Hand-over after the visit to the river survey group

They map river beds and banks and want an uncrewed survey boat, run from the shore, so that nobody has to work afloat in fast or shallow water. They will take 20 a year.

**Handling.** Two people carry it from a van to the bank. The load bay gives 1,500 x 1,050 mm. Ready to run, without a probe, it may weigh 40 kg.

**Instruments, all theirs**
- Probes of up to 30 kg, lowered through a well of 230 mm clear bore.
- An echo sounder, 90 mm across and 110 long, whose face needs clean water at the hull's bottom.
- A lidar, 103 mm across, 72 long, 830 g, with a 1/4-20 UNC socket. It must sweep both banks.
- Two satellite antennas, 66 mm across, with M12 studs and TNC leads. They also give the heading, so they must stand at least 900 mm apart.

**On the water**
- Currents up to 2 m/s, with 0.5 m/s over the ground left when going upstream.
- 1,300 W of continuous propulsion, which is what their permit allows. Their chargers are for 18.5 V lithium packs.
- 20 minutes at full power.
- Water 250 mm deep over stones, which it will hit.
- Rain and spray: IP65.

**When things go wrong**
- One hole must not sink it, even with the heaviest probe aboard.
- If it turns over in midstream, they must be able to bring it to a bank by radio.
- If the radio link drops, it must not drift away.
- One stop control on board must halt everything that propels it. Letting that control go must not start anything.

**Our side.** We build small work craft in sheet metal and plastics. We have no laminating shop, and this volume won't carry injection tools.

**Design reasoning**

## What the river asks

The boat comes to about 34 kg with instruments: hull 14.5, drives 4, packs 3.2, cases with electronics 5.5, lidar, sounder and masts 4.5, rescue drive 2.5. With the heaviest probe it floats 64 kg. The load cases are:

- 300 N hanging in the well.
- The loaded boat resting on one stone: 64 x 9.81 = 630 N.
- A hand's pull of 50 N at a masthead or on the stowed gear.
- 2.5 m/s through the water, which is the 2 m/s current plus 0.5.

## One wide float, two thrusters and a way home

| Choice | Taken | Alternative | Why it loses |
|---|---|---|---|
| Hull | one float, 1,310 x 940 | two floats, each 1,500 x 250 | about 0.64 m² of water plane: 64 kg sinks them 100 mm, against about 67 mm, and the cases need a bridge |
| Propulsion | two ducted thrusters, 660 mm apart | one thruster and a rudder | the same disc area makes the 97 mm nozzle 137 mm: 40 mm more depth, and the rudder hangs exposed |
| Shells | two vacuum-formed ASA shells | welded 2 mm aluminium | about 2.7 m² weighs 14.6 kg against 10.1 kg, and the bow curves both ways |
| Capsize | a third thruster on a folding arm | a buoyant hoop that rights the boat | a flat float is steady upside down too, and a hoop tall enough stands in the lidar's sweep |

The well lies on the centre line, 313 mm aft of the middle. This leaves the deck ahead of it for the computer and battery cases. The price is trim under a heavy probe.

## A hull to survive a hole

The 4 mm sheet ends up at about 3.5 mm. The deck's skirt laps 19 mm over the bottom's rim in elastic adhesive, with a rubber band outside. Two stringers and two bulkheads of 3 mm ABS make five compartments; a 4 mm air hole under the deck joins each side bay to the middle one. Each compartment has its own drain, and there is a 2.3 l foam block in the bow and in each quarter. The webs stop 2 mm short of the skins, and gap-filling adhesive takes up the forming tolerance.

## Thrust, and the stones under it

Each side is rated for 35 A at 18.5 V, so the pair takes 1,295 W. At 0.034 N m an ampere that is 1.2 N m, or 450 W on the shaft at 3,600 rpm. The controllers stop at 47 A, which is 1.6 N m and below the 50 A fuses. I expect about 50 N from each thruster at 3.2 m/s. The motors are flooded and run on water-lubricated bushes, so there is no turning seal.

A thruster hangs from its own 4 mm plate. Round it stands a hat-section guard of 3 mm sheet that bears on the hull and not on the thruster, with 4.5 mm between its floor and the nozzle. I estimate 0.9 mm of give per kN, so 630 N moves it 0.6 mm. Five bars, edge on to the stream, close the front. They cover 10 of 110 mm, or 9 %, and leave gaps of 16.5 to 17 mm. Girders inside the hull lead a blow into the bulkheads.

## Upside down

The rescue thruster lies across the deck and is swung up before a run. Its axis then stands 255 mm above the deck, so it is under water when the deck is. Its thrust runs parallel to the arm's pivot bolt and doesn't try to turn the arm. Two stops and a sprung button hold the arm at both ends of its swing. It has its own battery of 18.5 V and 4 Ah, and a radio whose aerial hangs inside the hull, which is the dry side after a capsize. Its controller is held to 80 % throttle: 14.8 V and 25 A at the motor are 370 W, for 12 minutes.

The aft antenna stands in the fin's path, so the aft mast hinges too and is laid down while the arm swings. The bow mast uses the same hinge.

## Instruments in clear view

A 3 mm cover closes the well and carries the probe adapter, the lidar frame and the aft mast. The sounder's face stands 5 mm below the bottom, through a flush fairing. The lidar's axis lies fore and aft, 253 mm above the deck, so its beams sweep from bank to bank. A locking ball head tips it up when the computer lid has to open. The antennas stand 1,023 mm apart.

## What each piece is made of

| Pieces | Material | Process | What it asks of the shape |
|---|---|---|---|
| Deck, bottom | ASA | vacuum formed, routed, drilled in jigs | draft, round shoulders, one wall |
| Webs, well tube and rings, fairing | ABS | laser cut, the 10 mm rings routed; the tube rolled hot and welded | flat parts, gaps for adhesive |
| Guards, frames, tray, plates | aluminium 5052-H32 | laser cut, bent where needed, anodised | one gauge a piece, bend radii of 2 to 5 mm |
| Masts and arm | aluminium 6063-T6 | sawn and drilled | one tube for all three |
| Mast feet, plugs and backing, cable hoods, fin block, inertial box | ASA | printed | a flat face to print on |
| Skids, fairing posts | acetal | sawn, drilled | plain stock sections |
| Probe adapter | acetal | turned | round, in two chuckings |
| Gaskets, liners, pads | closed-cell foam | laser cut or sawn | constant thickness |
| Inertial lid | ASA | laser cut | flat sheet |
| Power board | FR4 | etched and soldered | flat, held on four spacers |

Bought in are the thrusters, controllers, packs, cases, O-rings, connectors, ball head and the other electronics. None of our own pieces needs a laminating shop or an injection tool.

## Power, leads and stopping

Two 18.5 V, 16 Ah packs sit in the forward case, one for each side. Each feeds its motor through a fuse, a contactor pole and a controller that cools against its aluminium hatch. Either pack alone keeps the autopilot alive, and a fault in the laptop, sounder or lidar leaves the drives running.

The stop button opens the contactor and, by a lead along the deck, the rescue drive's relay. Each circuit has a relay that holds itself in, so after a stop only the start button restores it. The autopilot takes position and heading straight from the satellite receiver, so on loss of the link it can hold station or return.

Power leads run over the deck into potted hoods. Each motor lead lies in a 600 mm loop, so the hatch can be laid aside and its plug drawn.

## Building and mending it

1. Bond inserts and webs into the bottom, and rings and inserts under the deck. Join the shells, then fit the well tube.
2. Fit vents, aerial and drain plugs, blank the hatches and lead holes, and leak-test each compartment, with the air holes between the bays plugged meanwhile.
3. Feed each bare motor lead through the bottom, screw up the hanger and tighten the lead's nut through the hatch. The 32 mm plug can't pass the 20.5 mm hole, so it is wired on afterwards.
4. Fit guards, hatches, cover, masts, lidar, cases and rescue drive.

To change a thruster, take off its guard (six screws), lay the hatch aside (eight screws), draw and remove the plug, undo the nut and take out four hanger screws.

## Check against the brief

| Target | Verdict |
|---|---|
| 1,500 x 1,050 mm bay | met: about 1,335 x 940 over knob, handles and band |
| 40 kg, carried by two | to be weighed with the changes made: I estimate 34 kg on seven handles, 4 kg over my own budget of 30. The second rescue drive asked for below leaves at most 3.5 kg for the higher deck, stronger guards, any larger packs and added foam, and for any error in that estimate |
| 230 mm well, 30 kg probe | missed with the cover on: the tube is 230 mm, but the cover passes 100 mm and the fairing 92, so a wider probe means taking them off, with lidar and aft mast. The cover must become a ring open to 230 mm, with sounder and fairing on a lift-out insert, and lidar frame and aft mast must stand beside the opening, with nothing over it; behind it the rescue fin is in the way. The load is for calm water only: I expect 3° of trim and the aft deck corners about 15 mm clear. For a 2 m/s current the deck must stand higher over the bottom; how much, and what it weighs, has to be worked out with the second rescue drive on the stern, which presses the same corners down |
| Sounder in clean water | face 5 mm below the bottom; bubbles drawn under the bow to be tested |
| Lidar on both banks | met by layout: nothing abreast of it reaches its axis, 253 mm above the deck; masking by deck gear to be tested |
| Antennas 900 mm apart | met: 1,023 mm |
| 2 m/s current, 0.5 m/s left | to be tested; 3.2 m/s expected, if the hull's drag there, not worked out yet, stays within the thrusters' 100 N |
| 1,300 W, 18.5 V | not held yet: the main drives are rated for 1,295 W, but the controllers let through 47 A, which from full packs is 2 x 47 x 21 = 1,974 W. The autopilot must cap the throttle to keep them under 1,300 W. The rescue drive has an 18.5 V pack too, since a 14.8 V one would need a charger of its own; the charger is set to 4 A for its 4 Ah, and its relay's coil bears 5 x 4.2 = 21 V |
| 20 minutes at full power | thin: 16 Ah / 35 A = 27 min to empty, and about 21 with the electronics running and a fifth of the charge kept back; to be tested. Packs that have lost a tenth give 19, so larger ones must be weighed up against the 40 kg |
| 250 mm of water | about 152 mm light and 205 mm with the probe, trimmed; to be tested |
| Stones | guard expected to yield near 2.8 kN; stones under 17 mm pass the bars; to be tested. Drifting at 2 m/s, the light boat carries 34 x 2² / 2 = 68 J, which at 2.8 kN takes 24 mm to stop; with the heaviest probe it is 128 J and 46 mm. Guard and gap must first be sized for the heavier blow |
| One hole | to be tested; with bow holed and probe aboard the reserve is thin, and a holed stern puts the aft deck under. Trim and reserve with each compartment flooded have to be worked out before release, and foam added where they fall short |
| Capsize | missed: one thruster, 177 mm off centre and without a rudder, will push the boat in a curve and can't steer it to a bank. A second rescue thruster must stand as far to starboard, in the same stop circuit, so that the pair can steer; another 2.5 kg makes 36.5 kg. Both arms must hinge further outboard than this one, whose fin lies 165 mm across the centre line, or they would lie in each other's place; where they then fit has to be worked out, and the pair's steering tried |
| Lost link | to be tested |
| One stop | met by circuit: the button's two contacts cut the coils of contactor and rescue relay, and letting it go leaves both hold contacts open |
| IP65 | to be tested, with the case lids shut |

Two more trade-offs: the arm only helps if someone raised it before the run, and on land the boat rests 11° bow down. So a magnet in the arm's tail closes a switch in the rescue drive's box when the arm is raised, and the autopilot arms the main drives only with that switch closed. In the start button's circuit it would miss an arm folded between two runs, because the relay stays held in. The switch closes about 30° short of upright, so whoever raises the arm must still hear its button snap in.

The model that follows doesn't have the open well, the higher deck, guards sized for a blow at 2 m/s or the second rescue thruster, whose arm needs such a switch too. All four hold up its release, as does the throttle cap, since each answers a need the river group stated.

design.py (build123d, millimetres) builds the pieces and their assembly, and ends with product, the parts list, where each made piece names the folder of its shop programs. Its other words: bodies: what moves as one, the first standing still; joins: how the copies of a body hold; joints: a tree, each at 0 in the pose drawn; after: joints that move first; flexible: thin and springy; stops: copies that meet at the end of a range; cables: drawn only; order: each copy with the way it comes from, and how far; show: about six seconds of the product at work; in_place: wound, tied or threaded where it sits; carries: the load of its use; yearly: how many are made in a year; spec: the ratings, loads, sizes and flows of such a product; drives: what moves each axis; tools: tool points with their payload; balances: it walks, flies, swims or balances. Part 1 of 5:

FILE: design.py
"""River survey boat, 1310 x 940, with its mapping outfit. x runs aft, y to starboard; the skids stand on z = 0."""

import functools
import math

from build123d import *


# ---- Hull. The deck's shoulder ends on one raked plane, the seam; behind the edge band its skirt laps down over the bottom.
STERN, HALF_BEAM, BOW_START, BOW = 652, 467, 80, 732
DECK_Z, SEAM_Z, SEAM_RAKE = 256, 203, 3
KEEL_Z, ROCKER, ROCKER_START = 116, 75, -60  # flat bottom that rises to the bow
FORM_SHEET, SKIN = 4, 3.5
SKIRT, LAP, LAP_FLARE, BOTTOM_INSET = 22, 19, 0.5, 5  # the bottom's rim stands up inside the skirt, 1 to 2 off it; both flare for draft
ROOTS, RIMS, INSETS = ({1: deck, -1: bottom} for deck, bottom in ((0, -SKIRT), (-SKIRT, LAP - SKIRT), (0, BOTTOM_INSET)))  # a root is where the shoulder starts
CAMBER, CAMBER_WIDTH, CAMBER_BLEND = 10, 212, 25  # the side decks fall away at this angle
SHEER, SHEER_START, SHEER_BLEND = 7, -120, 70  # the foredeck rises at this angle
SHOULDER, TRANSOM_R, TRANSOM_DRAFT = 50, 12, 3
BAND_T, BAND_HEIGHT, BAND_TOP, BAND_RISE = 3, 42, 8, 12  # its top is this far over the seam amidships, and rises so much to each end
WELL_X, WELL_BORE, WELL_WALL = 313, 230, 3
BOND = 0.1  # glue lines
WEB_GAP, WELL_GAP, BEAD = 2, 1.5, 3  # methacrylate adhesive fills these gaps to the formed skins, and stands so wide and high beside a web
WELL_RING_D, COLLAR_EAR = 270, 30
WEB, WEB_PLAY, STRINGER_Y, STRINGER_X = 3, 0.3, 145, (-440, 620)
BULKHEAD_X, BULKHEAD_HALF = (36, 460), 457  # with the stringers they part the hull into bow, three bays and stern
STRINGER_HOLES, STRINGER_HOLE, AIR_HOLE = (-350, -248, -146, -44, 572), 84, 4
LIMBER, LIMBER_SILL, STRINGER_LIMBERS, GIRDER_LIMBERS = (16, 12), 0.8, (14, 500), (70, 410)  # notches that let bilge water through a web
DRAINS_AT, DRAIN_D, DRAIN_FLANGE, DRAIN_HEAD = [(10, 105), (434, -200), (434, 116), (434, 200), (606, 0)], 16, (40, 5), (26, 3.5)  # one aft in each compartment
GIRDER_T, GIRDER_HEIGHT, GIRDER_NOTCH = 5, 40, 10
FLOAT_SIZE, FLOATS_AT = (95, 240, 100), [(-440, 0), (575, -275), (575, 275)]  # foam in the bow and in both quarters holds a holed end up
INSERT_HOLE, INSERT_LENGTH, INSERT_HEAD, INSERT_FLANGE, WIDE_FLANGE = 8, 14, 1.5, 23, 50  # blind M5 inserts bonded under the skin
SPARE_INSERTS = [(421, 267), (627, 255)]  # the starboard ones; they take the fittings of other outfits
BREATHERS_AT, AERIAL_AT, AERIAL_LENGTH, GLAND_HOLE = [(-225, 165), (66, 284), (520, 100)], (546, -48), 120, 12.2
SHEET, PLATE, THICK = 2, 3, 4  # the gauges of aluminium
BEND_R = {SHEET: 2, PLATE: 4, THICK: 5}
M3_CLEAR, M4_CLEAR, M5_CLEAR, M6_CLEAR = 3.4, 4.5, 5.5, 6.6
PILOT, M4_INSERT, M4_SINK = 2.2, 5, 9.4  # for 2.9 tapping screws, heat-set inserts and countersunk heads

# ---- Hatches, in their own plane; +y is inboard on the port one
HATCH_X, HATCH_Y, HATCH_SIZE, HATCH_R = 271, 346, (350, 118), 12
HATCH_OPENING, OPENING_R = (312, 74), 18
HATCH_HOLES = [(x, -49) for x in (-150, -50, 50, 150)] + [(x, 49) for x in (-162, -66, 66, 162)]
GASKET_T, GASKET_SQUEEZED, GASKET_STOP_D, RING_T, RING_HOLE_DEPTH = 4, 2.5, 7, 10, 7  # sponge rubber, squeezed down to its stops
LONG_GRIP = SKIN + BOND + RING_T  # from the head to the end of the inserts under the well collar and the bow mast
VENT_X, VENT_HOLE, TETHER_X = 124, 40, 58
HOOD_X, HOOD_SIZE, HOOD_SCREWS = -130, (50, 44, 22), [(16, -15), (16, 15)]
HOOD_ROOM, HOOD_ROOM_WIDTH, HOOD_SLOT = [(-25, 0), (18, 0), (2, 11.5), (-12, 14), (-25, 14)], 16, (36, 13)
POWER_LEAD_D, HOOD_WAY = 11, [((-20, 0, 6.4), (1, 0, 0)), ((5, 0, -3.6), (1, 0, -0.95)), ((30, 0, -13.6), (1, 0, 0))]  # points and headings
CONTROLLER_X, CONTROLLER_SIZE, RESCUE_CONTROLLER_SIZE, CONTROLLER_EAR_Y, EAR_T = -44, (76, 36, 36), (76, 36, 24), 25, 3
MOTOR_LEAD_D, MOTOR_SOCKET, MOTOR_SOCKET_Z, MOTOR_PLUG = 11, (25, 10), -19, (32, 58)  # diameters and lengths

# ---- Thrusters, bought whole: the axis is x, the nose points to -x and the foot to -z
NOZZLE_D, NOZZLE_BORE, NOZZLE_HALF, NOZZLE_SEAM = 97, 78, 24, -9
HUB_D, NOSE_TIP, NOSE_SEAT, TAIL_START, TAIL_TIP = 41, -70, -44, 20, 49
FOOT_DEPTH, FOOT_X, FOOT_WIDTH, FOOT_SCREWS, FOOT_THREAD = 50, (-16, 34), 22, (13, 27), 7.5
STATOR_SEAT, STATOR_BASE_D, STATOR_D, STATOR_X = -34, 36, 32, (-20, 15)
BELL_D, BELL_X, SHAFT_D, BUSH_D, END_PLAY = 38, (-22, 22), 5, 8, 0.1
NOSE_SCREW_Y, NOSE_SCREW_X, TAIL_SCREW_Y, TAIL_SCREW_X, LEAD_X = 13, -48, 9, 27, -31
COOLING_D, COOLING_R = 4, 12.5  # water runs in at the nose, between the coils and out at the tail
PITCH, BLADES = 140, 3  # propellers of 76 diameter; about 50 N each at 3.2 m/s
BLADE = [(16, 20, 4, 0), (22, 28, 3.2, 0), (28, 33, 2.6, 0.5), (33, 29, 2.1, 1.5), (36.5, 16, 1.6, 2.5)]  # radius, chord, thickness, skew

# ---- Main drives under the hull
DRIVE_X, DRIVE_Y = 390, 330
HANGER_X, HANGER_HALF, HANGER_WAIST, HANGER_SCREWS = (-64, 52), 46, (60, 18), (43, 37)  # the plate that a thruster hangs from
PENETRATOR_X, PENETRATOR_D, PENETRATOR_FLATS, PENETRATOR_HEAD, PENETRATOR_LENGTH, HULL_FITTING_HOLE = -42, 20, 30, 6, 16, 20.5
PENETRATOR_SEAL, ORING_CORD, ORING_GROOVE = 22, 2, (2.6, 1.5)  # the ring bears on the skin well outside the hole's edge
SKID_T, SKID_WIDTH, SKID_SCREWS, SKID_BEVEL = 6, 40, (-52, 45), 2
GUARD_X, GUARD_INSIDE, GUARD_NOSE, GUARD_FLANGE = (-90, 60), 110, -188, 20
GUARD_SCREWS, GUARD_SCREW_Y = (-172, 45), 72
GRILLE_BARS, GRILLE_PITCH, GRILLE_ANGLE, BAR_DEPTH = 5, 18.5, 38, 16  # bars of sheet, edge on to the stream: they cover 9 % of the guard's mouth
BAR_TAB, TAB_PLAY, GRILLE_HEAD = (12, 2.5), 0.2, 36

# ---- Handles, strap tabs, pads and the transom bracket
HANDLE_SPAN, WEBBING, WEBBING_T, SLEEVE = 134, 25, 2, (92, 30, 13)
SIDE_HANDLES = [((-135, 353), (-3, 378)), ((75, 185), (209, 185))]  # the feet of the starboard ones
BOW_HANDLE_X = -578
STERN_HANDLE_Y, STERN_HANDLE_Z, STERN_HANDLE_SPAN, STERN_HANDLE_RISE = 298, 209, 154, 62
TAB_AT, TAB_WIDTH, TAB_SLOT, TAB_REACH = (242, 265), 36, 24, 32
BLACK_PAD, BLACK_PAD_AT = (52, 48, 30), (409, -166)
ORANGE_PAD, ORANGE_PAD_AT = (28, 60, 22), (-322, -168)
BRACKET_Z, BRACKET_SCREW_Y, KNOB_Y, BRACKET_TOP, BRACKET_REACH = 220, -7, -42, 44, 135

# ---- Well cover, probe and lidar frame
COVER_D, COVER_FLAT, COVER_SCREW_R, COVER_SCREW_ANGLES = 296, 131, 136, (40, 140, 220, 320)
SPIGOT_D, SPIGOT_LENGTH, ADAPTER_D, ADAPTER_T, ADAPTER_SCREW_R = 100, 38, 136, 8, 60  # the sounder's face stands 5 below the bottom
ADAPTER_CUP, ADAPTER_BORE, SOUNDER_SCREW_R, SOUNDER = 84, 30, 30, (90, 110)
FAIRING_T, FAIRING_PLAY, POST_D, POST_R, POST_THREAD, POST_DRILL = 4, 1, 12, 80, 12, (3.3, 16)
FRAME_HEIGHT, FRAME_TOP, FRAME_SPLAY, FRAME_HALF_FOOT, FRAME_STRUT = 212, (44, 42), 9, 120, 20
FRAME_GAP, FRAME_STUD, FRAME_TAB = 72, (62, 92), (124, 172, 22)
BALL_Z, BALL_D, NECK_D, HEAD_TILT, LIDAR_SEAT = 38, 32, 10, 105, 61
LIDAR_D, LIDAR_LENGTH, WINDOW = 103.3, 71.7, (19, 57)

# ---- Masts and the rescue arm share one perforated tube; its origin is the pivot
TUBE, TUBE_WALL, TUBE_R, TUBE_TAIL, TUBE_TOP, TUBE_HOLE, TUBE_PITCH, PIVOT_HOLE = 20, 1.5, 1, 60, 280, 10, 20, 5.2
PIVOT_HEIGHT, STOP_D = 62, 8
STOP = (TUBE + STOP_D) / 2  # a mast's stop sleeve lies this far off the pivot each way
CHEEK_HALF, CHEEK_REACH, CHEEK_SCREW = 38, 36, 26
AFT_MAST_X, AFT_FOOT_T, BOW_MAST_X, BOW_FOOT_Z = 422, 12, -493, 305
BACKING_DEPTH = 32  # under the top of the bow foot
PLUG_LENGTH, PLUG_WEB, NUT_SLOT = 18, 6, (10.4, 7.4)
ANTENNA_REACH, ANTENNA_D, ANTENNA_HEIGHT = 54, 66, 22

# ---- Cases: floor along x and y, height of the base, height of the lid, y of the latches, how far the lid opens
COMPUTER_CASE, COMPUTER_X = (232, 300, 102, 38, 108, 98), 63
BATTERY_CASE, BATTERY_X = (180, 236, 128, 36, 78, 100), -268
CASE_WALL, CASE_R, CASE_DRAFT, CASE_LIP, HINGE_OFFSET, LATCH_DROP, LATCH_SWING = 3.5, 20, 2, 5, 6, 30, 50
CASE_LIFT = 1.7  # on rubber washers of 2
COMPUTER_SCREWS, BATTERY_SCREW_X, BATTERY_SCREW_Y = (85, 115), (-64, 32), 100
LID_RIVET, LID_BELT = (-40, 99), (17, 9)  # the belt of a lid starts so far over its rim, and ends so far under its top
COMPUTER_GLANDS, GLAND_Z, POWER_SOCKET_AT, POWER_THREAD, POWER_PLUG = (-57, -12, 33, 78), 36, (72, 28), 25, 60
STOP_X, START_X, SWITCH_X, SWITCH_Z, MUSHROOM_D = 54, 2, -46, 84, 40  # in the starboard wall of the battery case
LID_AERIAL_AT, LID_AERIAL = (-32, -92), (22, 80)  # on the battery case's lid, to starboard
LINER_T = 25
FOAM_T, FOAM_PITCH = 21, 17
HUB, HUB_AT = (80, 24, 108), (9, 128)
RECEIVER, RECEIVER_AT = (60, 36, 44), (20, 90)
INTERFACE, INTERFACE_AT, INTERFACE_TURN, INTERFACE_EAR, INTERFACE_GLAND = (82, 64, 34), (-243, -175), -5, 50, (-14, 18)
INTERFACE_SEAL, INTERFACE_LID = 1, 3
LAPTOP, LAPTOP_AT, LAPTOP_RECLINE = (108, 180, 10), (-3, -28), 25
PACK, PACK_X, PACK_PAD, PACK_MAT = (52, 180, 74), (6, 58), (3, 176, 84), (104, 178, 3)
PACK_LIFT, STRAP_T, STRAP_TAIL = 2, 1.5, 150  # the packs' straps pass under their tray
PARTITION_X, PARTITION_HALF, PARTITION_HEIGHT, PARTITION_FOOT = -23, 110, 138, 56
GROMMET_Y, GROMMET_Z, GROMMET_BORE, GROMMET_HOLE = (98, 81, 64, -81, -98), 133, 8, 11  # every lead crosses the partition in one of these
BOARD, BOARD_HOLES, BOARD_AT, STANDOFF = (96, 72, 1.6), (43, 31), (-45, 82), 8
BOARD_PLUGS = {"port": (-32, 27), "starboard": (32, 27), "instruments": (28, -27), "autopilot": (-24, -28), "coil": (-8, -28), "buttons": (6, -28), "arm": (37, -24)}
CONTACTOR_AT, FUSES_AT, EAR = (28, 84), (76, 84), 26
IMU_OUTLINE = [(-78, -92), (22, -92), (22, -54), (36, -54), (36, 22), (4, 72), (-80, 72), (-80, 15), (-70, 2), (-70, -72), (-78, -76)]
IMU_HEIGHT, IMU_WALL, IMU_FLANGE, IMU_LIP, IMU_GLAND = 32, 3, 4, (2, 5), (36, 0, 16)
IMU_STUDS = [(-73, -101), (17, -101), (-73, 81), (-3, 81)]
SENSOR, SENSOR_X, SENSOR_EAR_Y, SENSOR_SEAT = (46, 45, 24), -30, 28, 7
IMU_LID_SCREWS = [(-71, -85), (-52, -85), (15, -85), (29, -47), (0, 65), (-73, 65)]
IMU_SIGHT, IMU_PORT = (-61.5, 18), (-68, 15)  # a hole to see the sensor's lamp by, and a blanked port: along their walls, and up

# ---- Rescue drive. Its arm is raised for a run, so that its thruster is under water if the boat capsizes
ARM_PIVOT, ARM_STOP_REACH, TIE_REACH = (495, -184, 339), 50, 80
LOCK_REACH, LOCK_D, LOCK_STROKE = 30, 8, 8.2  # a sprung button in the arm's tail snaps into the upright, lying and raised
LOCK_HOLE, LOCK_DISH = 8.3, 13.5  # a countersink lets a fingertip follow the button 3 deep into the upright
TRAY_AFT, TRAY_Y, TRAY_LIP, TRAY_SCREWS, LIP_SCREW_RUN = 622, (-255, -100), 30, (513, 603), 16
TRAY_LIFT, TRAY_SCREW_Y, STRAP_SLOT = 2, -111, 6  # the box's strap passes under the tray
UPRIGHT = [(-251, 303), (-226, 351), (-174, 351), (-124, 337), (-100, 291)]  # y and z of its edge
FIN_X, FIN_Y, FIN_Z, FIN_SCREW_Y = (440, 582), (-30, 165), 382, (-4, 56)
RESCUE_AT = (586, -12)
BOX, BOX_AT, BOX_SPLIT, BOX_WALL, BOX_SOCKET, SOCKET_HOLE = (116, 137, 98), (574, -194), 50, 3, (-41, 25), 23
BOX_INLETS, STOP_PLUG, RELAY, RELAY_AT = (-28, 10), 42, (24, 28, 26), (40, 40)  # x of the aerial's gland and the stop lead's socket in the inboard wall
ARM_SWITCH, ARM_SWITCH_AT, ARM_MAGNET = (28, 19, 6), (10, 26), 10  # on the box's forward wall; the magnet in the arm's tail gives it about 5 mT raised and 0.3 mT lying

ON_FLOOR = (Align.CENTER, Align.CENTER, Align.MIN)
HANGING = (Align.CENTER, Align.CENTER, Align.MAX)
FLIP = Rot(180, 0, 0)
SEAM = Pos(0, 0, SEAM_Z) * Rot(0, SEAM_RAKE, 0)
SIDES = (-1, 1)  # port, starboard


def sin(a):
    return math.sin(math.radians(a))


def cos(a):
    return math.cos(math.radians(a))


def tan(a):
    return math.tan(math.radians(a))


def corners(x, y):
    return [(-x, -y), (x, -y), (-x, y), (x, y)]


def circle_of(radius, angles):
    return [(radius * cos(a), radius * sin(a)) for a in angles]


def profile(points, plane=Plane.XY, radius=0):
    """A closed outline on a plane, its corners rounded."""
    with BuildSketch(plane) as sketch:
        with BuildLine():
            Polyline(*points, close=True)
        make_face()
        if radius:
            fillet(sketch.vertices(), radius)
    return sketch.sketch


def drill(points, diameter, plane=Plane.XY, depth=None):
    """Holes down from a plane: blind to a depth, or else 40 to each side."""
    with Locations(*[plane.location * Pos(*p) for p in points]):
        Cylinder(diameter / 2, depth or 80, align=HANGING if depth else Align.CENTER, mode=Mode.SUBTRACT)


def bend_axis(panel, a, b, angle, gauge):
    a, b = panel.from_local_coords(a), panel.from_local_coords(b)
    return Axis((a + b) / 2 + panel.z_dir * (gauge + BEND_R[gauge] if angle > 0 else -BEND_R[gauge]), (a - b) * angle)


def next_panel(panel, a, b, angle, gauge=SHEET):
    """The plane of the flange that is bent from the edge a-b of a panel, which lies left of that edge. Its y leads away from the bend."""
    start, end = panel.from_local_coords(a), panel.from_local_coords(b)
    flat = Plane((start + end) / 2, x_dir=start - end, z_dir=panel.z_dir)
    axis = Plane(bend_axis(panel, a, b, angle, gauge).position, z_dir=(start - end) * angle).location
    return Plane(axis * Rot(0, 0, abs(angle)) * axis.inverse() * flat.location)


def bend(panel, a, b, angle, gauge=SHEET):
    """Adds that bend to the piece, and gives the plane of its flange."""
    edge = Face(Wire.make_polygon([panel.from_local_coords((*p, z)) for p, z in ((a, 0), (b, 0), (b, gauge), (a, gauge))]))
    revolve(edge, bend_axis(panel, a, b, angle, gauge), abs(angle))
    return next_panel(panel, a, b, angle, gauge)


def flange(panel, points, rounded=(), radius=5, gauge=SHEET):
    """Adds a flat of sheet on a panel's plane; the corners listed in rounded get the radius."""
    with BuildSketch(panel) as sketch:
        with BuildLine():
            Polyline(*points, close=True)
        make_face()
        if rounded:
            fillet([sketch.vertices().sort_by_distance((*points[k], 0))[0] for k in rounded], radius)
    extrude(sketch.sketch, gauge, dir=panel.z_dir)


def pierce(points, diameter, panel, gauge=SHEET):
    drill(points, diameter, panel.offset(gauge), gauge)


# ---- Hull


def ramp(s, blend):
    """Zero, then rising as s does, eased in over blend to each side."""
    u = min(max((s + blend) / (2 * blend), 0), 1)
    return blend * (2 * u**3 - u**4) + max(s - blend, 0)


def shell_point(turn, depth, side):
    """A point of the deck (side 1) or the bottom (-1) in the seam plane's coordinates. turn runs round the bow from -90 to 90
    and on along the sides; depth runs over the shoulder from 0 to 1 and on to the flat middle at 4."""
    a = max(min(turn, 90), -90)
    aft = abs(turn - a) * BOW * math.pi / 180
    inward = Vector(cos(a) / BOW, -sin(a) / HALF_BEAM).normalized()
    v = min(depth, 1)
    inset = INSETS[side] * (1 - depth / 4) + SHOULDER * (0.15 * (1 - v) ** 2 * v + 1.05 * (1 - v) * v * v + v**3 + 1.95 * (depth - v))
    full = 1.95 * (1 - v) ** 2 * v + 3 * (1 - v) * v * v + v**3
    p = Vector(BOW_START - BOW * cos(a) + aft, HALF_BEAM * sin(a)) + inward * inset
    p += (Vector(BOW_START - 120 * cos(a) + aft, 120 * sin(a)) - p) * (max(depth - 2.5, 0) / 1.5) ** 1.6
    if side > 0:
        z = DECK_Z + tan(SHEER) * ramp(SHEER_START - p.X, SHEER_BLEND) - tan(CAMBER) * ramp(CAMBER_WIDTH - inset, CAMBER_BLEND)
    else:
        z = KEEL_Z + ROCKER * (max(ROCKER_START - p.X, 0) / (BOW - BOW_START + ROCKER_START)) ** 2.5
    return Vector(p.X, p.Y, (1 - full) * ROOTS[side] + full * (z - SEAM_Z + p.X * sin(SEAM_RAKE)) / cos(SEAM_RAKE))


def skin_point(turn, depth, side, wall):
    """The same point, a wall's thickness further in."""
    p = shell_point(turn, depth, side)
    along = shell_point(turn + 0.01, depth, side) - shell_point(turn - 0.01, depth, side)
    inward = along.cross(p - shell_point(turn, depth - 1e-4, side)).normalized() * side
    return p + (inward if depth else Vector(inward.X, inward.Y).normalized()) * wall


def shell_ring(depth, side, wall):
    """One line of the loft: up the port side, round the bow and back, closed straight across behind the transom."""
    points = [skin_point(turn, depth, side, wall) - Vector(0, 0, 0 if depth else side * wall / 3) for turn in [-140, *range(-90, 91, 9), 140]]
    ends = [(b - a).normalized() * abs(points[2].X - points[1].X) for a, b in (points[:2], points[-2:])]
    bow = Edge.make_spline(points[1:-1], ends, parameters=list(range(len(points) - 2)), scale=False)
    return Wire([Edge.make_line(*points[:2]), bow, Edge.make_line(*points[-2:]), Edge.make_line(points[-1], points[0])])


@functools.cache
def shell_loft(side, wall=0):
    return Solid.make_loft([shell_ring(k / 6, side, wall) for k in (0, 0.5, *range(1, 25))])


def flare(drop):
    """How much a skirt's outline has grown, so far below the seam."""
    return 1 + LAP_FLARE / HALF_BEAM * drop / SKIRT


@functools.cache
def shell_body(side, wall=0):
    """The deck or the bottom as a solid, with its straight lap from root to rim; with a wall, the room inside it."""
    transom = Plane((STERN - INSETS[side] - wall, 0, ROOTS[side]), z_dir=(cos(TRANSOM_DRAFT), 0, side * sin(TRANSOM_DRAFT)))
    with BuildPart() as body:
        add(shell_loft(side, wall))
        split(bisect_by=transom, keep=Keep.BOTTOM)
        fillet([e for e in body.edges() if abs(transom.to_local_coords(e @ 0.5).Z) < 0.01 and side * ((e @ 0.5).Z - ROOTS[side]) > 1], TRANSOM_R - wall)
        root = body.faces().sort_by(Axis.Z)[0 if side > 0 else -1]
        loft([root, root.scale(flare(SKIRT), about=(0, 0, root.center().Z)).moved(Pos(0, 0, RIMS[side] - ROOTS[side]))], ruled=True)
    return body.part


@functools.cache
def on_hull(x, y, side=1, wall=0):
    """The place on the skin above or below x, y; its z points out of the hull."""
    hits = shell_loft(side, wall).moved(SEAM).find_intersection_points(Axis((x, y, 0), (0, 0, 1)))
    point, normal = max(hits, key=lambda hit: side * hit[0].Z)
    normal = normal if side * normal.Z > 0 else -normal
    return Plane(point, x_dir=Vector(1, 0, 0) - normal * normal.X, z_dir=normal).location


def handle_place(a, b):
    feet = [Plane(on_hull(*p)) for p in (a, b)]
    along, up = (feet[1].origin - feet[0].origin).normalized(), feet[0].z_dir + feet[1].z_dir
    return Plane((feet[0].origin + feet[1].origin) / 2, x_dir=along, z_dir=up - along * up.dot(along)).location


def bedded(place, side=1, flange=INSERT_FLANGE):
    """An insert or nut sinks until the rim of its flange clears the curved inside of the skin."""
    rim = [(place * Pos(*p, -SKIN)).position for p in circle_of(flange / 2, range(0, 360, 45))]
    return place * Pos(0, 0, -max(side * (p.Z - on_hull(p.X, p.Y, side, SKIN).position.Z) for p in rim))


def on_transom(y, z):
    return Plane((STERN * cos(SEAM_RAKE), y, z), x_dir=(0, 1, 0), z_dir=(1, 0, 0)).location


# ---- Where the units stand
HATCHES = [on_hull(HATCH_X, s * HATCH_Y) for s in SIDES]
HATCH_RIMS = [HATCHES[0], HATCHES[1] * Rot(0, 0, 180)]
HATCH_TOPS = [h * Pos(0, 0, GASKET_SQUEEZED + SHEET) for h in HATCHES]
HATCH_POINTS = [rim * Pos(*p) for rim in HATCH_RIMS for p in HATCH_HOLES]
DRIVES = [Pos(DRIVE_X, s * DRIVE_Y, 0) for s in SIDES]
RESCUE = Pos(*RESCUE_AT, FIN_Z - FOOT_DEPTH) * Rot(0, 180, 0)
HANGERS = [d * Pos(0, 0, KEEL_Z) for d in DRIVES]
THRUSTERS = [*(h * Pos(0, 0, -THICK - FOOT_DEPTH) * FLIP for h in HANGERS), RESCUE]
PENETRATORS = [h * Pos(PENETRATOR_X, 0, 0) * FLIP for h in HANGERS]
DRAINS = [Pos(*p, KEEL_Z) * FLIP for p in DRAINS_AT]
HANDLES = [handle_place((a[0], s * a[1]), (b[0], s * b[1])) for a, b in SIDE_HANDLES for s in SIDES]
HANDLES.append(handle_place((BOW_HANDLE_X, -HANDLE_SPAN / 2), (BOW_HANDLE_X, HANDLE_SPAN / 2)))
STERN_HANDLES = [on_transom(s * STERN_HANDLE_Y, STERN_HANDLE_Z) for s in SIDES]
DECK_HANDLE_FEET = [on_hull(*tuple((h * Pos(s * HANDLE_SPAN / 2, 0, 0)).position)[:2]) for h in HANDLES for s in SIDES]
STERN_HANDLE_FEET = [h * Pos(s * STERN_HANDLE_SPAN / 2, 0, 0) for h in STERN_HANDLES for s in SIDES]
HANDLE_FEET = DECK_HANDLE_FEET + STERN_HANDLE_FEET
TABS = [on_hull(TAB_AT[0], s * TAB_AT[1]) * Rot(0, 0, 90 + 90 * s) for s in SIDES]
BRACKET, KNOB = on_transom(BRACKET_SCREW_Y, BRACKET_Z), on_transom(KNOB_Y, BRACKET_Z)
COVER = Pos(WELL_X, 0, DECK_Z)
COVER_TOP = COVER * Pos(0, 0, PLATE)
COVER_HOLES = circle_of(COVER_SCREW_R, COVER_SCREW_ANGLES)
COVER_POINTS = [COVER * Pos(*p) for p in COVER_HOLES]
ADAPTER_HOLES, SOUNDER_HOLES = circle_of(ADAPTER_SCREW_R, (0, 90, 180, 270)), circle_of(SOUNDER_SCREW_R, (0, 90, 180, 270))
POST_HOLES, POST_LENGTH = circle_of(POST_R, (45, 135, 225, 315)), DECK_Z - KEEL_Z - FAIRING_T
HEAD = COVER_TOP * Pos(0, 0, FRAME_HEIGHT)
BALL = HEAD * Pos(0, 0, BALL_Z) * Rot(0, -90, 0)
LIDAR = BALL * Pos(0, 0, LIDAR_SEAT)
MAST_FEET = [Pos(AFT_MAST_X, 0, DECK_Z + PLATE + AFT_FOOT_T), Pos(BOW_MAST_X, 0, BOW_FOOT_Z)]
MASTS = [foot * Pos(0, 0, PIVOT_HEIGHT) for foot in MAST_FEET]
MAST_TOPS = [mast * Pos(0, 0, TUBE_TOP) * Rot(0, 0, turn) for mast, turn in zip(MASTS, (0, 180))]
ANTENNAS = [top * Pos(ANTENNA_REACH, 0, PLATE) for top in MAST_TOPS]
CHEEK_HOLES = corners(CHEEK_SCREW, CHEEK_SCREW)
BOW_FOOT_POINTS = [Pos(on_hull(BOW_MAST_X + x, y).position) for x, y in CHEEK_HOLES]
COMPUTER = Pos(COMPUTER_X, 0, DECK_Z + CASE_LIFT)
BATTERY = on_hull(BATTERY_X, 0) * Pos(0, 0, CASE_LIFT) * Rot(0, 0, 180)
COMPUTER_HOLES, BATTERY_HOLES = corners(*COMPUTER_SCREWS), [(x, s * BATTERY_SCREW_Y) for x in BATTERY_SCREW_X for s in SIDES]
INTERFACE_SEAT = handle_place(*[(INTERFACE_AT[0] + x, INTERFACE_AT[1] + y) for x, y in circle_of(INTERFACE_EAR, (180 + INTERFACE_TURN, INTERFACE_TURN))])
INTERFACE_PLACE, INTERFACE_HOLES = INTERFACE_SEAT * Pos(0, 0, CASE_LIFT), [(s * INTERFACE_EAR, 0) for s in SIDES]
CASE_POINTS = [case * Pos(*p, -CASE_LIFT) for case, holes in ((COMPUTER, COMPUTER_HOLES), (BATTERY, BATTERY_HOLES), (INTERFACE_PLACE, INTERFACE_HOLES)) for p in holes]
BREATHERS, AERIAL = [on_hull(*p) for p in BREATHERS_AT], on_hull(*AERIAL_AT)
ARM = Pos(*ARM_PIVOT) * Rot(-90, 0, 0)
TRAY_FLOOR, TRAY_HEEL = Plane.XY.offset(DECK_Z + TRAY_LIFT), ARM_PIVOT[0] - TUBE / 2 + BEND_R[THICK]
LIP_EDGE = (TRAY_HEEL, TRAY_Y[0]), (TRAY_AFT, TRAY_Y[0]), -CAMBER, THICK
LIP_HOLES, FLOOR_HOLES = [((TRAY_HEEL + TRAY_AFT) / 2 - x, LIP_SCREW_RUN) for x in TRAY_SCREWS], [(x, TRAY_SCREW_Y) for x in TRAY_SCREWS]
TRAY_POINTS = [panel.location * Pos(*p, -TRAY_LIFT) for panel, holes in ((next_panel(TRAY_FLOOR, *LIP_EDGE), LIP_HOLES), (TRAY_FLOOR, FLOOR_HOLES)) for p in holes]
WHITE_BOX = Pos(*BOX_AT, DECK_Z + TRAY_LIFT + THICK)
BAR_FOOT, BAR_HEAD, BAR_CUT = SKID_T + PLATE, KEEL_Z - PLATE, BAR_DEPTH / sin(GRILLE_ANGLE)  # heights of a bar's two level ends, and their length
BAR_FOOT_X = GUARD_X[0] + BAR_CUT / 2
BAR_HEAD_X = BAR_FOOT_X - (BAR_HEAD - BAR_FOOT) / tan(GRILLE_ANGLE)
BAR_Y = [GRILLE_PITCH * (k - (GRILLE_BARS - 1) / 2) for k in range(GRILLE_BARS)]
DRIVE_SCREW_X = (*GUARD_SCREWS, BAR_HEAD_X)
GUARD_POINTS = [h * Pos(x, s * GUARD_SCREW_Y, 0) * FLIP for h in HANGERS for x in DRIVE_SCREW_X for s in SIDES]
HANGER_POINTS = [h * Pos(*p) * FLIP for h in HANGERS for p in corners(*HANGER_SCREWS)]
BOTTOM_INSERTS = [bedded(p, -1) for p in GUARD_POINTS + HANGER_POINTS]
# A head of 50 spreads a lift of 300 N to 22 MPa in the flat skin; the bow handle stands on the stiff curve of the shoulder
HANDLE_INSERTS = [bedded(p, 1, WIDE_FLANGE) for p in DECK_HANDLE_FEET[:-2]]
SPARE_POINTS = [on_hull(x, s * y) for x, y in SPARE_INSERTS for s in SIDES]
DECK_INSERTS = [*map(bedded, DECK_HANDLE_FEET[-2:] + TABS + CASE_POINTS + TRAY_POINTS + SPARE_POINTS), *STERN_HANDLE_FEET, BRACKET, KNOB]
WELL_HOLE, WELL_LENGTH = WELL_BORE + 2 * (WELL_WALL + WELL_GAP), DECK_Z - KEEL_Z - 2 * BOND


def in_shell(place):
    """A place in the coordinates of deck and bottom, which lie on the seam plane."""
    return SEAM.inverse() * place


def well_opening(z):
    with BuildSketch() as sketch:
        with Locations((in_shell(Pos(WELL_X, 0, z)).position.X, 0)):
            Circle(WELL_HOLE / 2)
    return sketch.sketch


def deck_openings():
    with BuildSketch() as sketch:
        add(well_opening(DECK_Z - SKIN / 2))
        with Locations(*[(in_shell(h).position.X, h.position.Y) for h in HATCHES]):
            RectangleRounded(*HATCH_OPENING, OPENING_R)
    return sketch.sketch


def make_deck():
    with BuildPart() as deck:
        add(shell_body(1))
        add(shell_body(1, SKIN), mode=Mode.SUBTRACT)
        extrude(deck_openings(), 120, mode=Mode.SUBTRACT)
        with Locations(*map(in_shell, HANDLE_INSERTS + DECK_INSERTS + COVER_POINTS)):
            Cylinder(INSERT_HOLE / 2, 12, mode=Mode.SUBTRACT)
        with Locations(*map(in_shell, [*BREATHERS, AERIAL])):
            Cylinder(GLAND_HOLE / 2, 12, mode=Mode.SUBTRACT)
        with Locations(*map(in_shell, HATCH_POINTS)):
            Cylinder(M4_CLEAR / 2, 12, mode=Mode.SUBTRACT)
        with Locations(*map(in_shell, BOW_FOOT_POINTS)):
            Cylinder(M6_CLEAR / 2, 12, mode=Mode.SUBTRACT)
    return deck.part


def make_bottom():
    with BuildPart() as bottom:
        add(shell_body(-1))
        add(shell_body(-1, SKIN), mode=Mode.SUBTRACT)
        extrude(well_opening(KEEL_Z + SKIN / 2), -120, mode=Mode.SUBTRACT)
        with Locations(*map(in_shell, BOTTOM_INSERTS)):
            Cylinder(INSERT_HOLE / 2, 12, mode=Mode.SUBTRACT)
        with Locations(*map(in_shell, PENETRATORS + DRAINS)):
            Cylinder(HULL_FITTING_HOLE / 2, 12, mode=Mode.SUBTRACT)  # ways of the motor leads, and drains
    return bottom.part


def make_seam_bond():
    """Elastic adhesive, run into the lap all round with the hull turned over"""
    with BuildPart() as bond:
        add(shell_body(1, SKIN))
        split(bisect_by=Plane.XY.offset(RIMS[-1] - BOND), keep=Keep.BOTTOM)
        split(bisect_by=Plane.XY.offset(RIMS[1] + BOND), keep=Keep.TOP)
        add(shell_body(-1), mode=Mode.SUBTRACT)
    return bond.part


def band_point(turn, corner, z, proud):
    """A point that stands proud of the deck's side at the height z over the seam; corner runs on round the transom's corner."""
    depth, radius = 0, TRANSOM_R + proud
    for k in range(16 if z > 0 else 0):
        depth += 0.5**k * (shell_point(turn, depth + 0.5**k, 1).Z < z)
    p = skin_point(turn, depth, 1, -proud) + Vector((radius - max(z, 0) * tan(TRANSOM_DRAFT)) * sin(corner), math.copysign(radius * (1 - cos(corner)), -turn))
    return p if z > 0 else p * flare(-z) + Vector(0, 0, z)


def make_edge_band():
    """A rubber strip that is bonded over the deck's skirt and follows the sheer."""
    last = 90 + math.degrees((STERN - TRANSOM_R - BOW_START) / BOW)

    def section(turn, corner=0):
        top = BAND_TOP + BAND_RISE * (shell_point(turn, 0, 1).X / STERN) ** 2
        heights = (top, top / 2, 0, *[(top - BAND_HEIGHT) * k / 3 for k in (1, 2, 3)])
        outer, inner = (Edge.make_spline([band_point(turn, corner, z, proud) for z in heights], parameters=list(range(len(heights)))) for proud in (BAND_T, 0))
        return Wire([outer, Edge.make_line(outer @ 1, inner @ 1), inner, Edge.make_line(inner @ 0, outer @ 0)])

    turns = [-last, *range(-90, 91, 30), last]
    stretches = [[section(a + (b - a) * k / 4) for k in range(5)] for a, b in zip(turns, turns[1:])] + [[section(s * last, 90) for s in SIDES]]
    stretches += [[section(s * last, corner) for corner in range(0, 91, 15)] for s in SIDES]
    with BuildPart() as band:
        add(Solid(Shell([face for stretch in stretches for face in Shell.make_loft(stretch).faces()])).fix())
    return band.part


def make_well_tube():
    """Rolled hot from sheet and welded. It goes in when the hull is shut, and adhesive is run in round both its ends"""
    with BuildPart() as tube:
        with BuildSketch():
            Circle(WELL_BORE / 2 + WELL_WALL)
            Circle(WELL_BORE / 2, mode=Mode.SUBTRACT)
        extrude(amount=WELL_LENGTH)
    return tube.part


def make_well_ring():
    """Laps the joint of well and bottom under the water line"""
    return make_ring(WELL_HOLE, WELL_RING_D, RING_T)


def make_well_collar():
    """Bonded under the deck, round the well; the cover's screws clamp it and the deck between the cover and the heads of their inserts"""
    with BuildPart() as collar:
        with BuildSketch():
            Circle(WELL_RING_D / 2)
            with Locations(*COVER_HOLES):
                Circle(COLLAR_EAR / 2)
            Circle(WELL_HOLE / 2, mode=Mode.SUBTRACT)
        extrude(amount=-RING_T)
        drill(COVER_HOLES, INSERT_HOLE)
    return collar.part


def make_well_bond():
    return make_ring(WELL_BORE + 2 * WELL_WALL + BOND, WELL_HOLE - 2 * BOND, RING_T + SKIN)


def web_edge(x, y, side):
    """Where a web ends: one gap short of the inside of the skin."""
    return [round(v, 1) for v in (on_hull(x, y, side, SKIN) * Pos(0, 0, -WEB_GAP)).position]


WEB_MIDDLE, WEB_FOOT = (DECK_Z + KEEL_Z) / 2, KEEL_Z + SKIN + WEB_GAP
GIRDER_X = (BULKHEAD_X[0] + WEB / 2 + WEB_GAP, BULKHEAD_X[1] - WEB / 2 - WEB_GAP)
GIRDER_Y = [s * DRIVE_Y + t * GUARD_SCREW_Y for s in SIDES for t in SIDES]
STRINGERS = [Plane.XZ.offset(-s * STRINGER_Y - WEB / 2).location for s in SIDES]
BULKHEADS = [Plane.YZ.offset(x - WEB / 2).location for x in BULKHEAD_X]
GIRDERS = [Plane.XZ.offset(-y - GIRDER_T / 2).location for y in GIRDER_Y]


def stringer_outline():
    with BuildSketch() as sketch:
        with BuildLine():
            top, low = (Spline(*[(x, web_edge(x, STRINGER_Y, side)[2]) for x in range(STRINGER_X[0], 1, 40)]) for side in (1, -1))
            Polyline(top @ 1, (STRINGER_X[1], (top @ 1).Y), (STRINGER_X[1], (low @ 1).Y), low @ 1)
            Line(top @ 0, low @ 0)
        make_face()
    return sketch.sketch


def limber_holes(places):
    with Locations(*[(x, WEB_FOOT) for x in places]):
        RectangleRounded(LIMBER[0], 2 * LIMBER[1], 6, mode=Mode.SUBTRACT)


def make_stringer():
    """Runs fore and aft between deck and bottom, halved into both bulkheads. Between these it is watertight, but for an air hole under the deck"""
    with BuildPart() as stringer:
        with BuildSketch():
            add(stringer_outline())
            with Locations(*[(x, WEB_MIDDLE) for x in BULKHEAD_X]):
                Rectangle(WEB + WEB_PLAY, 100, align=(Align.CENTER, Align.MIN), mode=Mode.SUBTRACT)
            with Locations(*[(x, round(sum(web_edge(x, STRINGER_Y, side)[2] for side in SIDES) / 2)) for x in STRINGER_HOLES]):
                Circle(STRINGER_HOLE / 2, mode=Mode.SUBTRACT)
            with Locations((BULKHEAD_X[0] + 20, DECK_Z - 16)):
                Circle(AIR_HOLE / 2, mode=Mode.SUBTRACT)
            limber_holes(STRINGER_LIMBERS)
        extrude(amount=WEB)
    return stringer.part


def bulkhead_outline(x):
    """It follows the camber and the shoulders of both shells."""
    crease = HALF_BEAM - CAMBER_WIDTH
    top = [web_edge(x, y, 1) for y in (*[crease + CAMBER_BLEND * k / 3 for k in (-3, -1, 1, 3)], *[BULKHEAD_HALF - inset for inset in (44, 24, 10, 0)])]
    edge = [p[1:] for p in top + [web_edge(x, BULKHEAD_HALF - inset, -1) for inset in (0, 4, 10, 18, 30, 48)]]
    return profile([(y, z) for y, z in edge] + [(-y, z) for y, z in reversed(edge)])


def make_bulkhead(x=BULKHEAD_X[1]):
    """Shuts off the stern, behind the well and the drives"""
    with BuildPart() as bulkhead:
        with BuildSketch():
            add(bulkhead_outline(x))
            with Locations(*[(s * STRINGER_Y, WEB_MIDDLE) for s in SIDES]):
                Rectangle(WEB + WEB_PLAY, 100, align=(Align.CENTER, Align.MAX), mode=Mode.SUBTRACT)
        extrude(amount=WEB)
    return bulkhead.part


def make_watertight_bulkhead():
    """Shuts off the bow"""
    return make_bulkhead(BULKHEAD_X[0])


def make_girder():
    """Backs a row of a stone guard's inserts, which locate it, and leads a blow on the guard into both bulkheads"""
    with BuildPart() as girder:
        with BuildSketch():
            with Locations((GIRDER_X[0], WEB_FOOT)):
                Rectangle(GIRDER_X[1] - GIRDER_X[0], GIRDER_HEIGHT, align=(Align.MIN, Align.MIN))
            with Locations(*[(DRIVE_X + x, WEB_FOOT) for x in DRIVE_SCREW_X]):
                RectangleRounded(GIRDER_NOTCH, 2 * GIRDER_NOTCH, 2, mode=Mode.SUBTRACT)
            limber_holes(GIRDER_LIMBERS)
        extrude(amount=GIRDER_T)
    return girder.part


def make_bead(side):
    """The adhesive between the webs and the deck (side 1) or the bottom (-1); the bottom's also runs up the webs' joints"""
    width, height = WEB + 2 * BEAD, DECK_Z - SKIN - WEB_GAP - BEAD - 3 * BOND - WEB_FOOT
    webs = list(zip([*2 * [stringer_outline()], *map(bulkhead_outline, BULKHEAD_X)], map(Plane, STRINGERS + BULKHEADS)))
    with BuildPart() as bead:
        for k, (outline, plane) in enumerate(webs):
            with BuildSketch(plane.offset(WEB / 2)):
                if k < len(STRINGERS):
                    add(outline.moved(Pos(0, side * 3 * WEB_GAP)))
                    add(outline.moved(Pos(0, -side * BEAD)), mode=Mode.SUBTRACT)
                else:
                    Rectangle(2 * HALF_BEAM, 2 * DECK_Z, align=(Align.CENTER, Align.MIN))
                    add(offset(outline, -BEAD, kind=Kind.INTERSECTION, mode=Mode.PRIVATE), mode=Mode.SUBTRACT)
            extrude(amount=width / 2, both=True)
        if side < 0:
            with Locations(*[(sum(BULKHEAD_X) / 2, y, WEB_FOOT) for y in GIRDER_Y]):
                Box(BULKHEAD_X[1] - BULKHEAD_X[0], GIRDER_T + 2 * BEAD, 2 * BEAD)
        add(shell_body(side, SKIN + 1.5 * BOND).moved(SEAM), mode=Mode.INTERSECT)
        split(bisect_by=Plane(SEAM).offset(RIMS[-1] + side * BOND / 2), keep=Keep.TOP if side > 0 else Keep.BOTTOM)
        if side < 0:
            with Locations(*[(x, s * STRINGER_Y, WEB_FOOT) for x in BULKHEAD_X for s in SIDES]):
                Box(width - 1, width - 1, height, align=ON_FLOOR)
            with Locations(*[(x, y, WEB_FOOT) for x in GIRDER_X for y in GIRDER_Y]):
                Box(2 * WEB_GAP + 1, GIRDER_T + BEAD, GIRDER_HEIGHT, align=ON_FLOOR)
            limbers = [(x, s * STRINGER_Y) for x in STRINGER_LIMBERS for s in SIDES] + [(x, y) for x in GIRDER_LIMBERS for y in GIRDER_Y]
            with Locations(*[(*p, KEEL_Z + SKIN + LIMBER_SILL) for p in limbers]):
                Box(LIMBER[0], 2 * width, LIMBER[1], align=ON_FLOOR, mode=Mode.SUBTRACT)
            with Locations(*BOTTOM_INSERTS[:len(GUARD_POINTS)]):
                Cylinder(INSERT_HOLE / 2, INSERT_LENGTH, align=HANGING, mode=Mode.SUBTRACT)
                Cylinder(INSERT_FLANGE / 2, SKIN + INSERT_HEAD + BOND, align=HANGING, mode=Mode.SUBTRACT)
            with Locations(*GIRDERS):
                add(make_girder(), mode=Mode.SUBTRACT)
        for outline, plane in webs:
            extrude(outline.moved(plane.location), WEB, dir=plane.z_dir, mode=Mode.SUBTRACT)
    return bead.part


def make_block(size):
    with BuildPart() as block:
        Box(*size, align=ON_FLOOR)
    return block.part


def make_buoyancy_block():
    return make_block(FLOAT_SIZE)


def make_black_pad():
    return make_block(BLACK_PAD)


def make_orange_pad():
    return make_block(ORANGE_PAD)


def make_hull_insert(flange=INSERT_FLANGE, grip=SKIN):
    """Its origin lies on the outside of what it grips."""
    with BuildPart() as insert:
        with Locations((0, 0, -BOND)):
            Cylinder(INSERT_HOLE / 2 - 0.05, INSERT_LENGTH, align=HANGING)
        with Locations((0, 0, -grip - BOND / 2)):
            Cylinder(flange / 2, INSERT_HEAD, align=HANGING)
        drill([(0, 0)], 5, depth=INSERT_LENGTH - 1)
    return insert.part


def make_deck_nut():
    """Its flange is bonded under the deck, so that a vent or the aerial can be changed from above"""
    with BuildPart() as nut:
        add(make_nut(12, 17, 6))
        add(make_ring(12, INSERT_FLANGE, INSERT_HEAD))
    return nut.part


def make_breather():
    """A membrane vent: bow, bays and stern each breathe through one as the sun warms them"""
    with BuildPart() as breather:
        revolve(profile([(0, -10), (6, -10), (6, 0), (8.5, 0), (8.5, 5), (7.5, 6), (0, 6)], Plane.XZ))
    return breather.part


def make_aerial():
    """The rescue radio's whip hangs from the deck into the hull, whose bottom is the dry side after a capsize"""
    with BuildPart() as aerial:
        revolve(profile([(0, -AERIAL_LENGTH), (3.5, -AERIAL_LENGTH), (4.5, -10), (6, -10), (6, 0), (9, 0), (9, 4), (4.5, 4), (4.5, 12), (0, 12)], Plane.XZ))
    return aerial.part

def o_ring_groove(bore):
    add(make_ring(bore, bore + 2 * ORING_GROOVE[0], ORING_GROOVE[1]), mode=Mode.SUBTRACT)


def make_penetrator():
    """Potted on a motor's lead. It goes in from outside on its O-ring, together with the thruster"""
    with BuildPart() as penetrator:
        with BuildSketch():
            RegularPolygon(PENETRATOR_FLATS / 2, 6, major_radius=False, rotation=30)
        extrude(amount=PENETRATOR_HEAD)
        Cylinder(PENETRATOR_D / 2, PENETRATOR_LENGTH, align=HANGING)
        chamfer(penetrator.edges().sort_by(Axis.Z)[0], 1)
        o_ring_groove(PENETRATOR_SEAL)
        drill([(0, 0)], MOTOR_LEAD_D)
    return penetrator.part


def make_o_ring(bore):
    with BuildPart() as seal:
        Torus((bore + ORING_CORD) / 2, ORING_CORD / 2)
    return seal.part


def make_drain_socket():
    """Bonded on from outside; it ends flush with the floor, so that the compartment runs dry when the bow is lifted"""
    (flange, height), bore, neck = DRAIN_FLANGE, DRAIN_D / 2, HULL_FITTING_HOLE / 2 - BOND
    with BuildPart() as socket:
        revolve(profile([(bore, -SKIN), (neck, -SKIN), (neck, BOND), (flange / 2, BOND), (flange / 2, 1.5), (DRAIN_HEAD[0] / 2 + 1, height), (bore, height)], Plane.XZ))
    return socket.part


def make_drain_plug():
    """Turned by a coin"""
    across_head, height = DRAIN_HEAD
    with BuildPart() as plug:
        Cylinder(across_head / 2, height, align=ON_FLOOR)
        chamfer(plug.edges().sort_by(Axis.Z)[-1], 1.5)
        Cylinder(DRAIN_D / 2, DRAIN_FLANGE[1] + SKIN, align=HANGING)
        o_ring_groove(DRAIN_D)
        with Locations((0, 0, height)):
            Box(DRAIN_D - 1, 2.5, 2.5, align=HANGING, mode=Mode.SUBTRACT)
    return plug.part


# ---- Hatches

CONTROLLER_STUDS = [(CONTROLLER_X, s * CONTROLLER_EAR_Y) for s in SIDES]
MOTOR_OUTLET = Pos(CONTROLLER_SIZE[0] / 2, 0, MOTOR_SOCKET_Z) * Rot(0, 90, 0)


def hatch_frame(inside):
    with BuildSketch() as sketch:
        RectangleRounded(*HATCH_SIZE, HATCH_R)
        RectangleRounded(HATCH_OPENING[0] + inside, HATCH_OPENING[1] + inside, OPENING_R, mode=Mode.SUBTRACT)
    return sketch.sketch


def make_hatch_ring():
    """Bonded under the deck; it carries the blind inserts of the hatch"""
    with BuildPart() as ring:
        extrude(hatch_frame(2), -RING_T)
        drill(HATCH_HOLES, M4_INSERT, depth=RING_HOLE_DEPTH)
    return ring.part


def make_hatch_gasket():
    with BuildPart() as gasket:
        extrude(hatch_frame(4), GASKET_T)
        drill(HATCH_HOLES, GASKET_STOP_D)
    return gasket.part


def make_hatch_plate():
    """The starboard one is the same plate turned over."""
    with BuildPart() as plate:
        with BuildSketch():
            RectangleRounded(*HATCH_SIZE, HATCH_R)
            with Locations((HOOD_X + 3, 0)):
                SlotOverall(*HOOD_SLOT, mode=Mode.SUBTRACT)  # way of the power cable
        extrude(amount=SHEET)
        drill([*HATCH_HOLES, (TETHER_X, 0)], M4_CLEAR)
        drill([(HOOD_X + x, y) for x, y in HOOD_SCREWS], M3_CLEAR)
        drill([(VENT_X, 0)], VENT_HOLE + 0.4)
        drill(CONTROLLER_STUDS, 4)  # flush clinch studs M4
    return plate.part


def make_cable_hood():
    """Leads the power cable through the hatch. It is bedded on polyurethane adhesive, which seals its screw holes, and potted with the cable in it."""
    length, width, height = HOOD_SIZE
    with BuildPart() as hood:
        with BuildSketch():
            RectangleRounded(length, width, 4)
        with BuildSketch(Plane.XY.offset(10)):
            RectangleRounded(length, width, 4)
        with BuildSketch(Plane.XY.offset(height)):
            with Locations((-4, 0)):
                RectangleRounded(length - 10, width - 14, 6)
        loft(ruled=True)
        extrude(profile(HOOD_ROOM, Plane.XZ), HOOD_ROOM_WIDTH / 2, both=True, mode=Mode.SUBTRACT)
        drill(HOOD_SCREWS, PILOT, Plane(FLIP), 9)
    return hood.part


def make_potting():
    """Fills the hood and the slot of the hatch round the power cable"""
    (mouth, _), *_ = HOOD_WAY
    with BuildPart() as potting:
        extrude(profile(HOOD_ROOM, Plane.XZ), HOOD_ROOM_WIDTH / 2, both=True)
        with BuildSketch():
            with Locations((3, 0)):
                SlotOverall(*HOOD_SLOT)
        extrude(amount=-SHEET)
        with BuildLine() as lead:
            Line(Vector(mouth) - Vector(10, 0, 0), mouth)
            Spline(*[point for point, _ in HOOD_WAY], tangents=[heading for _, heading in HOOD_WAY])
        with BuildSketch(Plane(Vector(mouth) - Vector(10, 0, 0), z_dir=(1, 0, 0))):
            Circle(POWER_LEAD_D / 2)
        sweep(path=lead.wire(), mode=Mode.SUBTRACT)
    return potting.part


def make_vent_neck():
    with BuildPart() as neck:
        revolve(profile([(17, -8), (VENT_HOLE / 2, -8), (VENT_HOLE / 2, 0), (26, 0), (26, 2.5), (22, 2.5), (22, 15), (17, 15)], Plane.XZ))
    return neck.part


def make_vent_cap():
    with BuildPart() as cap:
        revolve(profile([(0, 9), (6, 9), (6, 15), (22, 15), (22, 3), (27, 3), (27, 17), (25.5, 19), (23, 19), (23, 18), (0, 18)], Plane.XZ))
        with PolarLocations(27.3, 36):
            with Locations((0, 0, 5)):
                Box(2, 2, 15, align=ON_FLOOR, mode=Mode.SUBTRACT)
        drill([(0, 0)], 4, Plane.XY.offset(18), 8)
    return cap.part


def ribbon(points, thickness, radius, plane):
    """The side view of a strap whose middle runs through the points."""
    with BuildSketch(plane) as sketch:
        with BuildLine():
            FilletPolyline(*points, radius=radius)
            offset(amount=thickness / 2)
        make_face()
    return sketch.sketch


def make_cap_tether():
    x = TETHER_X - VENT_X
    with BuildPart() as tether:
        extrude(ribbon([(x - 6, 1), (x + 8, 1), (-38, 20.2), (-16, 20.2), (-9, 19), (6, 19)], 2, 5, Plane.XZ), 5, both=True)
        drill([(x, 0), (0, 0)], M4_CLEAR)
    return tether.part


def make_rescue_controller(size=RESCUE_CONTROLLER_SIZE):
    with BuildPart() as controller:
        Box(*size, align=HANGING)
        fillet(controller.edges().filter_by(Axis.X).group_by(Axis.Z)[0], 4)
    return controller.part


def make_motor_controller():
    with BuildPart() as controller:
        add(make_rescue_controller(CONTROLLER_SIZE))
        with BuildSketch():
            RectangleRounded(24, 2 * CONTROLLER_EAR_Y + 12, 5)
        extrude(amount=-EAR_T)
        drill([(0, s * CONTROLLER_EAR_Y) for s in SIDES], M4_CLEAR + 0.5)
        with Locations(MOTOR_OUTLET):
            Cylinder(MOTOR_SOCKET[0] / 2, MOTOR_SOCKET[1], align=ON_FLOOR)
    return controller.part


def make_motor_plug():
    """Coupling ring, shell and cable gland. It is wired on at the hatch, when the bare lead has passed the bottom and the penetrator's nut"""
    (socket, depth), (ring, length) = MOTOR_SOCKET, MOTOR_PLUG
    with BuildPart() as plug:
        revolve(profile([(socket / 2, 1), (ring / 2, 1), (ring / 2, 18), (ring / 2 - 2, 20), (ring / 2 - 2, length - 14), (11, length - 12), (9, length), (0, length), (0, depth), (socket / 2, depth)], Plane.XZ))
    return plug.part


# ---- Handles and deck fittings


def make_handle_webbing():
    half, top = HANDLE_SPAN / 2, SLEEVE[2] + 3
    path = [(half + 11, WEBBING_T / 2), (half - 10, WEBBING_T / 2), (half - 18, top)]
    with BuildPart() as webbing:
        extrude(ribbon(path + [(-x, z) for x, z in reversed(path)], WEBBING_T, 3, Plane.XZ), WEBBING / 2, both=True)
        drill([(-half, 0), (half, 0)], M5_CLEAR)
    return webbing.part


def make_handle_sleeve():
    length, width, height = SLEEVE
    with BuildPart() as sleeve:
        with BuildSketch(Plane.YZ):
            Ellipse(width / 2, height / 2)
            Rectangle(WEBBING + 0.2, WEBBING_T + 0.2, mode=Mode.SUBTRACT)
        extrude(amount=length / 2, both=True)
    return sleeve.part


def make_stern_webbing():
    """Its ends lie flat on the transom and twist up into the sleeve."""
    half, rise = STERN_HANDLE_SPAN / 2, STERN_HANDLE_RISE
    with BuildPart() as webbing:
        with Locations((0, rise, SLEEVE[1] / 2)):
            Box(SLEEVE[0] + 2, WEBBING_T, WEBBING)
        for s in SIDES:
            with Locations((s * half, 0, 0)):
                Box(WEBBING, WEBBING, WEBBING_T, align=ON_FLOOR)
            for origin, across, along in (((s * half, WEBBING / 2, WEBBING_T / 2), (-s, 0, 0), (0, 1, 0)),
                                          ((s * (half - 6), rise - 22, 9), (-s, -0.4, 1), (-0.4 * s, 1, 0)),
                                          ((s * (SLEEVE[0] / 2 + 1), rise, SLEEVE[1] / 2), (0, 0, 1), (-s, 0, 0))):
                with BuildSketch(Plane(origin, x_dir=across, z_dir=along)):
                    Rectangle(WEBBING, WEBBING_T)
            loft()
        drill([(-half, 0), (half, 0)], M5_CLEAR, Plane.XY.offset(WEBBING_T), WEBBING_T)
    return webbing.part


def make_strap_tab():
    with BuildPart() as tab:
        with BuildSketch():
            Circle(TAB_WIDTH / 2)
            with Locations((0, -6)):
                RectangleRounded(TAB_WIDTH, TAB_REACH + 6, 5, align=(Align.CENTER, Align.MIN))
            with Locations((0, TAB_SLOT)):
                SlotOverall(WEBBING + 5, 4, mode=Mode.SUBTRACT)
        extrude(amount=SHEET)
        drill([(0, 0)], M5_CLEAR)
    return tab.part


def make_lashing_strap():
    """Sewn round the bar of its tab, and folded away on the deck."""
    end = (TAB_REACH + 78, -10)
    with BuildPart() as strap:
        extrude(profile([(TAB_SLOT + 0.5, -1.2), (TAB_REACH + 2, -1.2), (end[0], end[1] - 4), (end[0], end[1] + 1), (TAB_REACH + 2, 3.4), (TAB_SLOT + 0.5, 3.4)], Plane.YZ), WEBBING / 2, both=True)
        with Locations((0, TAB_SLOT + 2, 0)):
            Box(TAB_WIDTH, TAB_REACH - TAB_SLOT - 2, SHEET, align=(Align.CENTER, Align.MIN, Align.MIN), mode=Mode.SUBTRACT)
    return strap.part


def make_transom_bracket():
    knob = KNOB_Y - BRACKET_SCREW_Y
    with BuildPart() as bracket:
        flange(Plane.XY, [(-BRACKET_REACH, -24), (29, -24), (29, BRACKET_TOP), (-29, BRACKET_TOP), (-29, 22), (-BRACKET_REACH, 22)], (0, 1, 4, 5))
        top = bend(Plane.XY, (29, BRACKET_TOP), (-29, BRACKET_TOP), 90)
        flange(top, [(-29, 0), (29, 0), (29, 26), (-29, 26)], (2, 3), 3)
        pierce([(0, 0), (knob, 0)], M5_CLEAR, Plane.XY)
        pierce([(20 - BRACKET_REACH, 0), (55 - BRACKET_REACH, 0)], TUBE_HOLE, Plane.XY)
    return bracket.part


def make_star_knob():
    with BuildPart() as knob:
        with Locations((0, 0, 8)):
            Cylinder(23, 18, align=ON_FLOOR)
        fillet(knob.edges().filter_by(GeomType.CIRCLE), 4)
        drill(circle_of(28, range(0, 360, 45)), 15)
        Cylinder(10, 8, align=ON_FLOOR)
        Cylinder(2.5, 12, align=HANGING)
    return knob.part


# ---- Thrusters

AHEAD, ASTERN = Rot(0, -90, 0), Rot(0, 90, 0)  # these turn z toward -x and +x


def across(x, way=AHEAD):
    """The plane square to a thruster's axis at x."""
    return Plane(Pos(x, 0, 0) * way)


def cooling_holes():
    drill(circle_of(COOLING_R, (45, 135, 225, 315)), COOLING_D, across(NOSE_TIP), TAIL_TIP - NOSE_TIP)
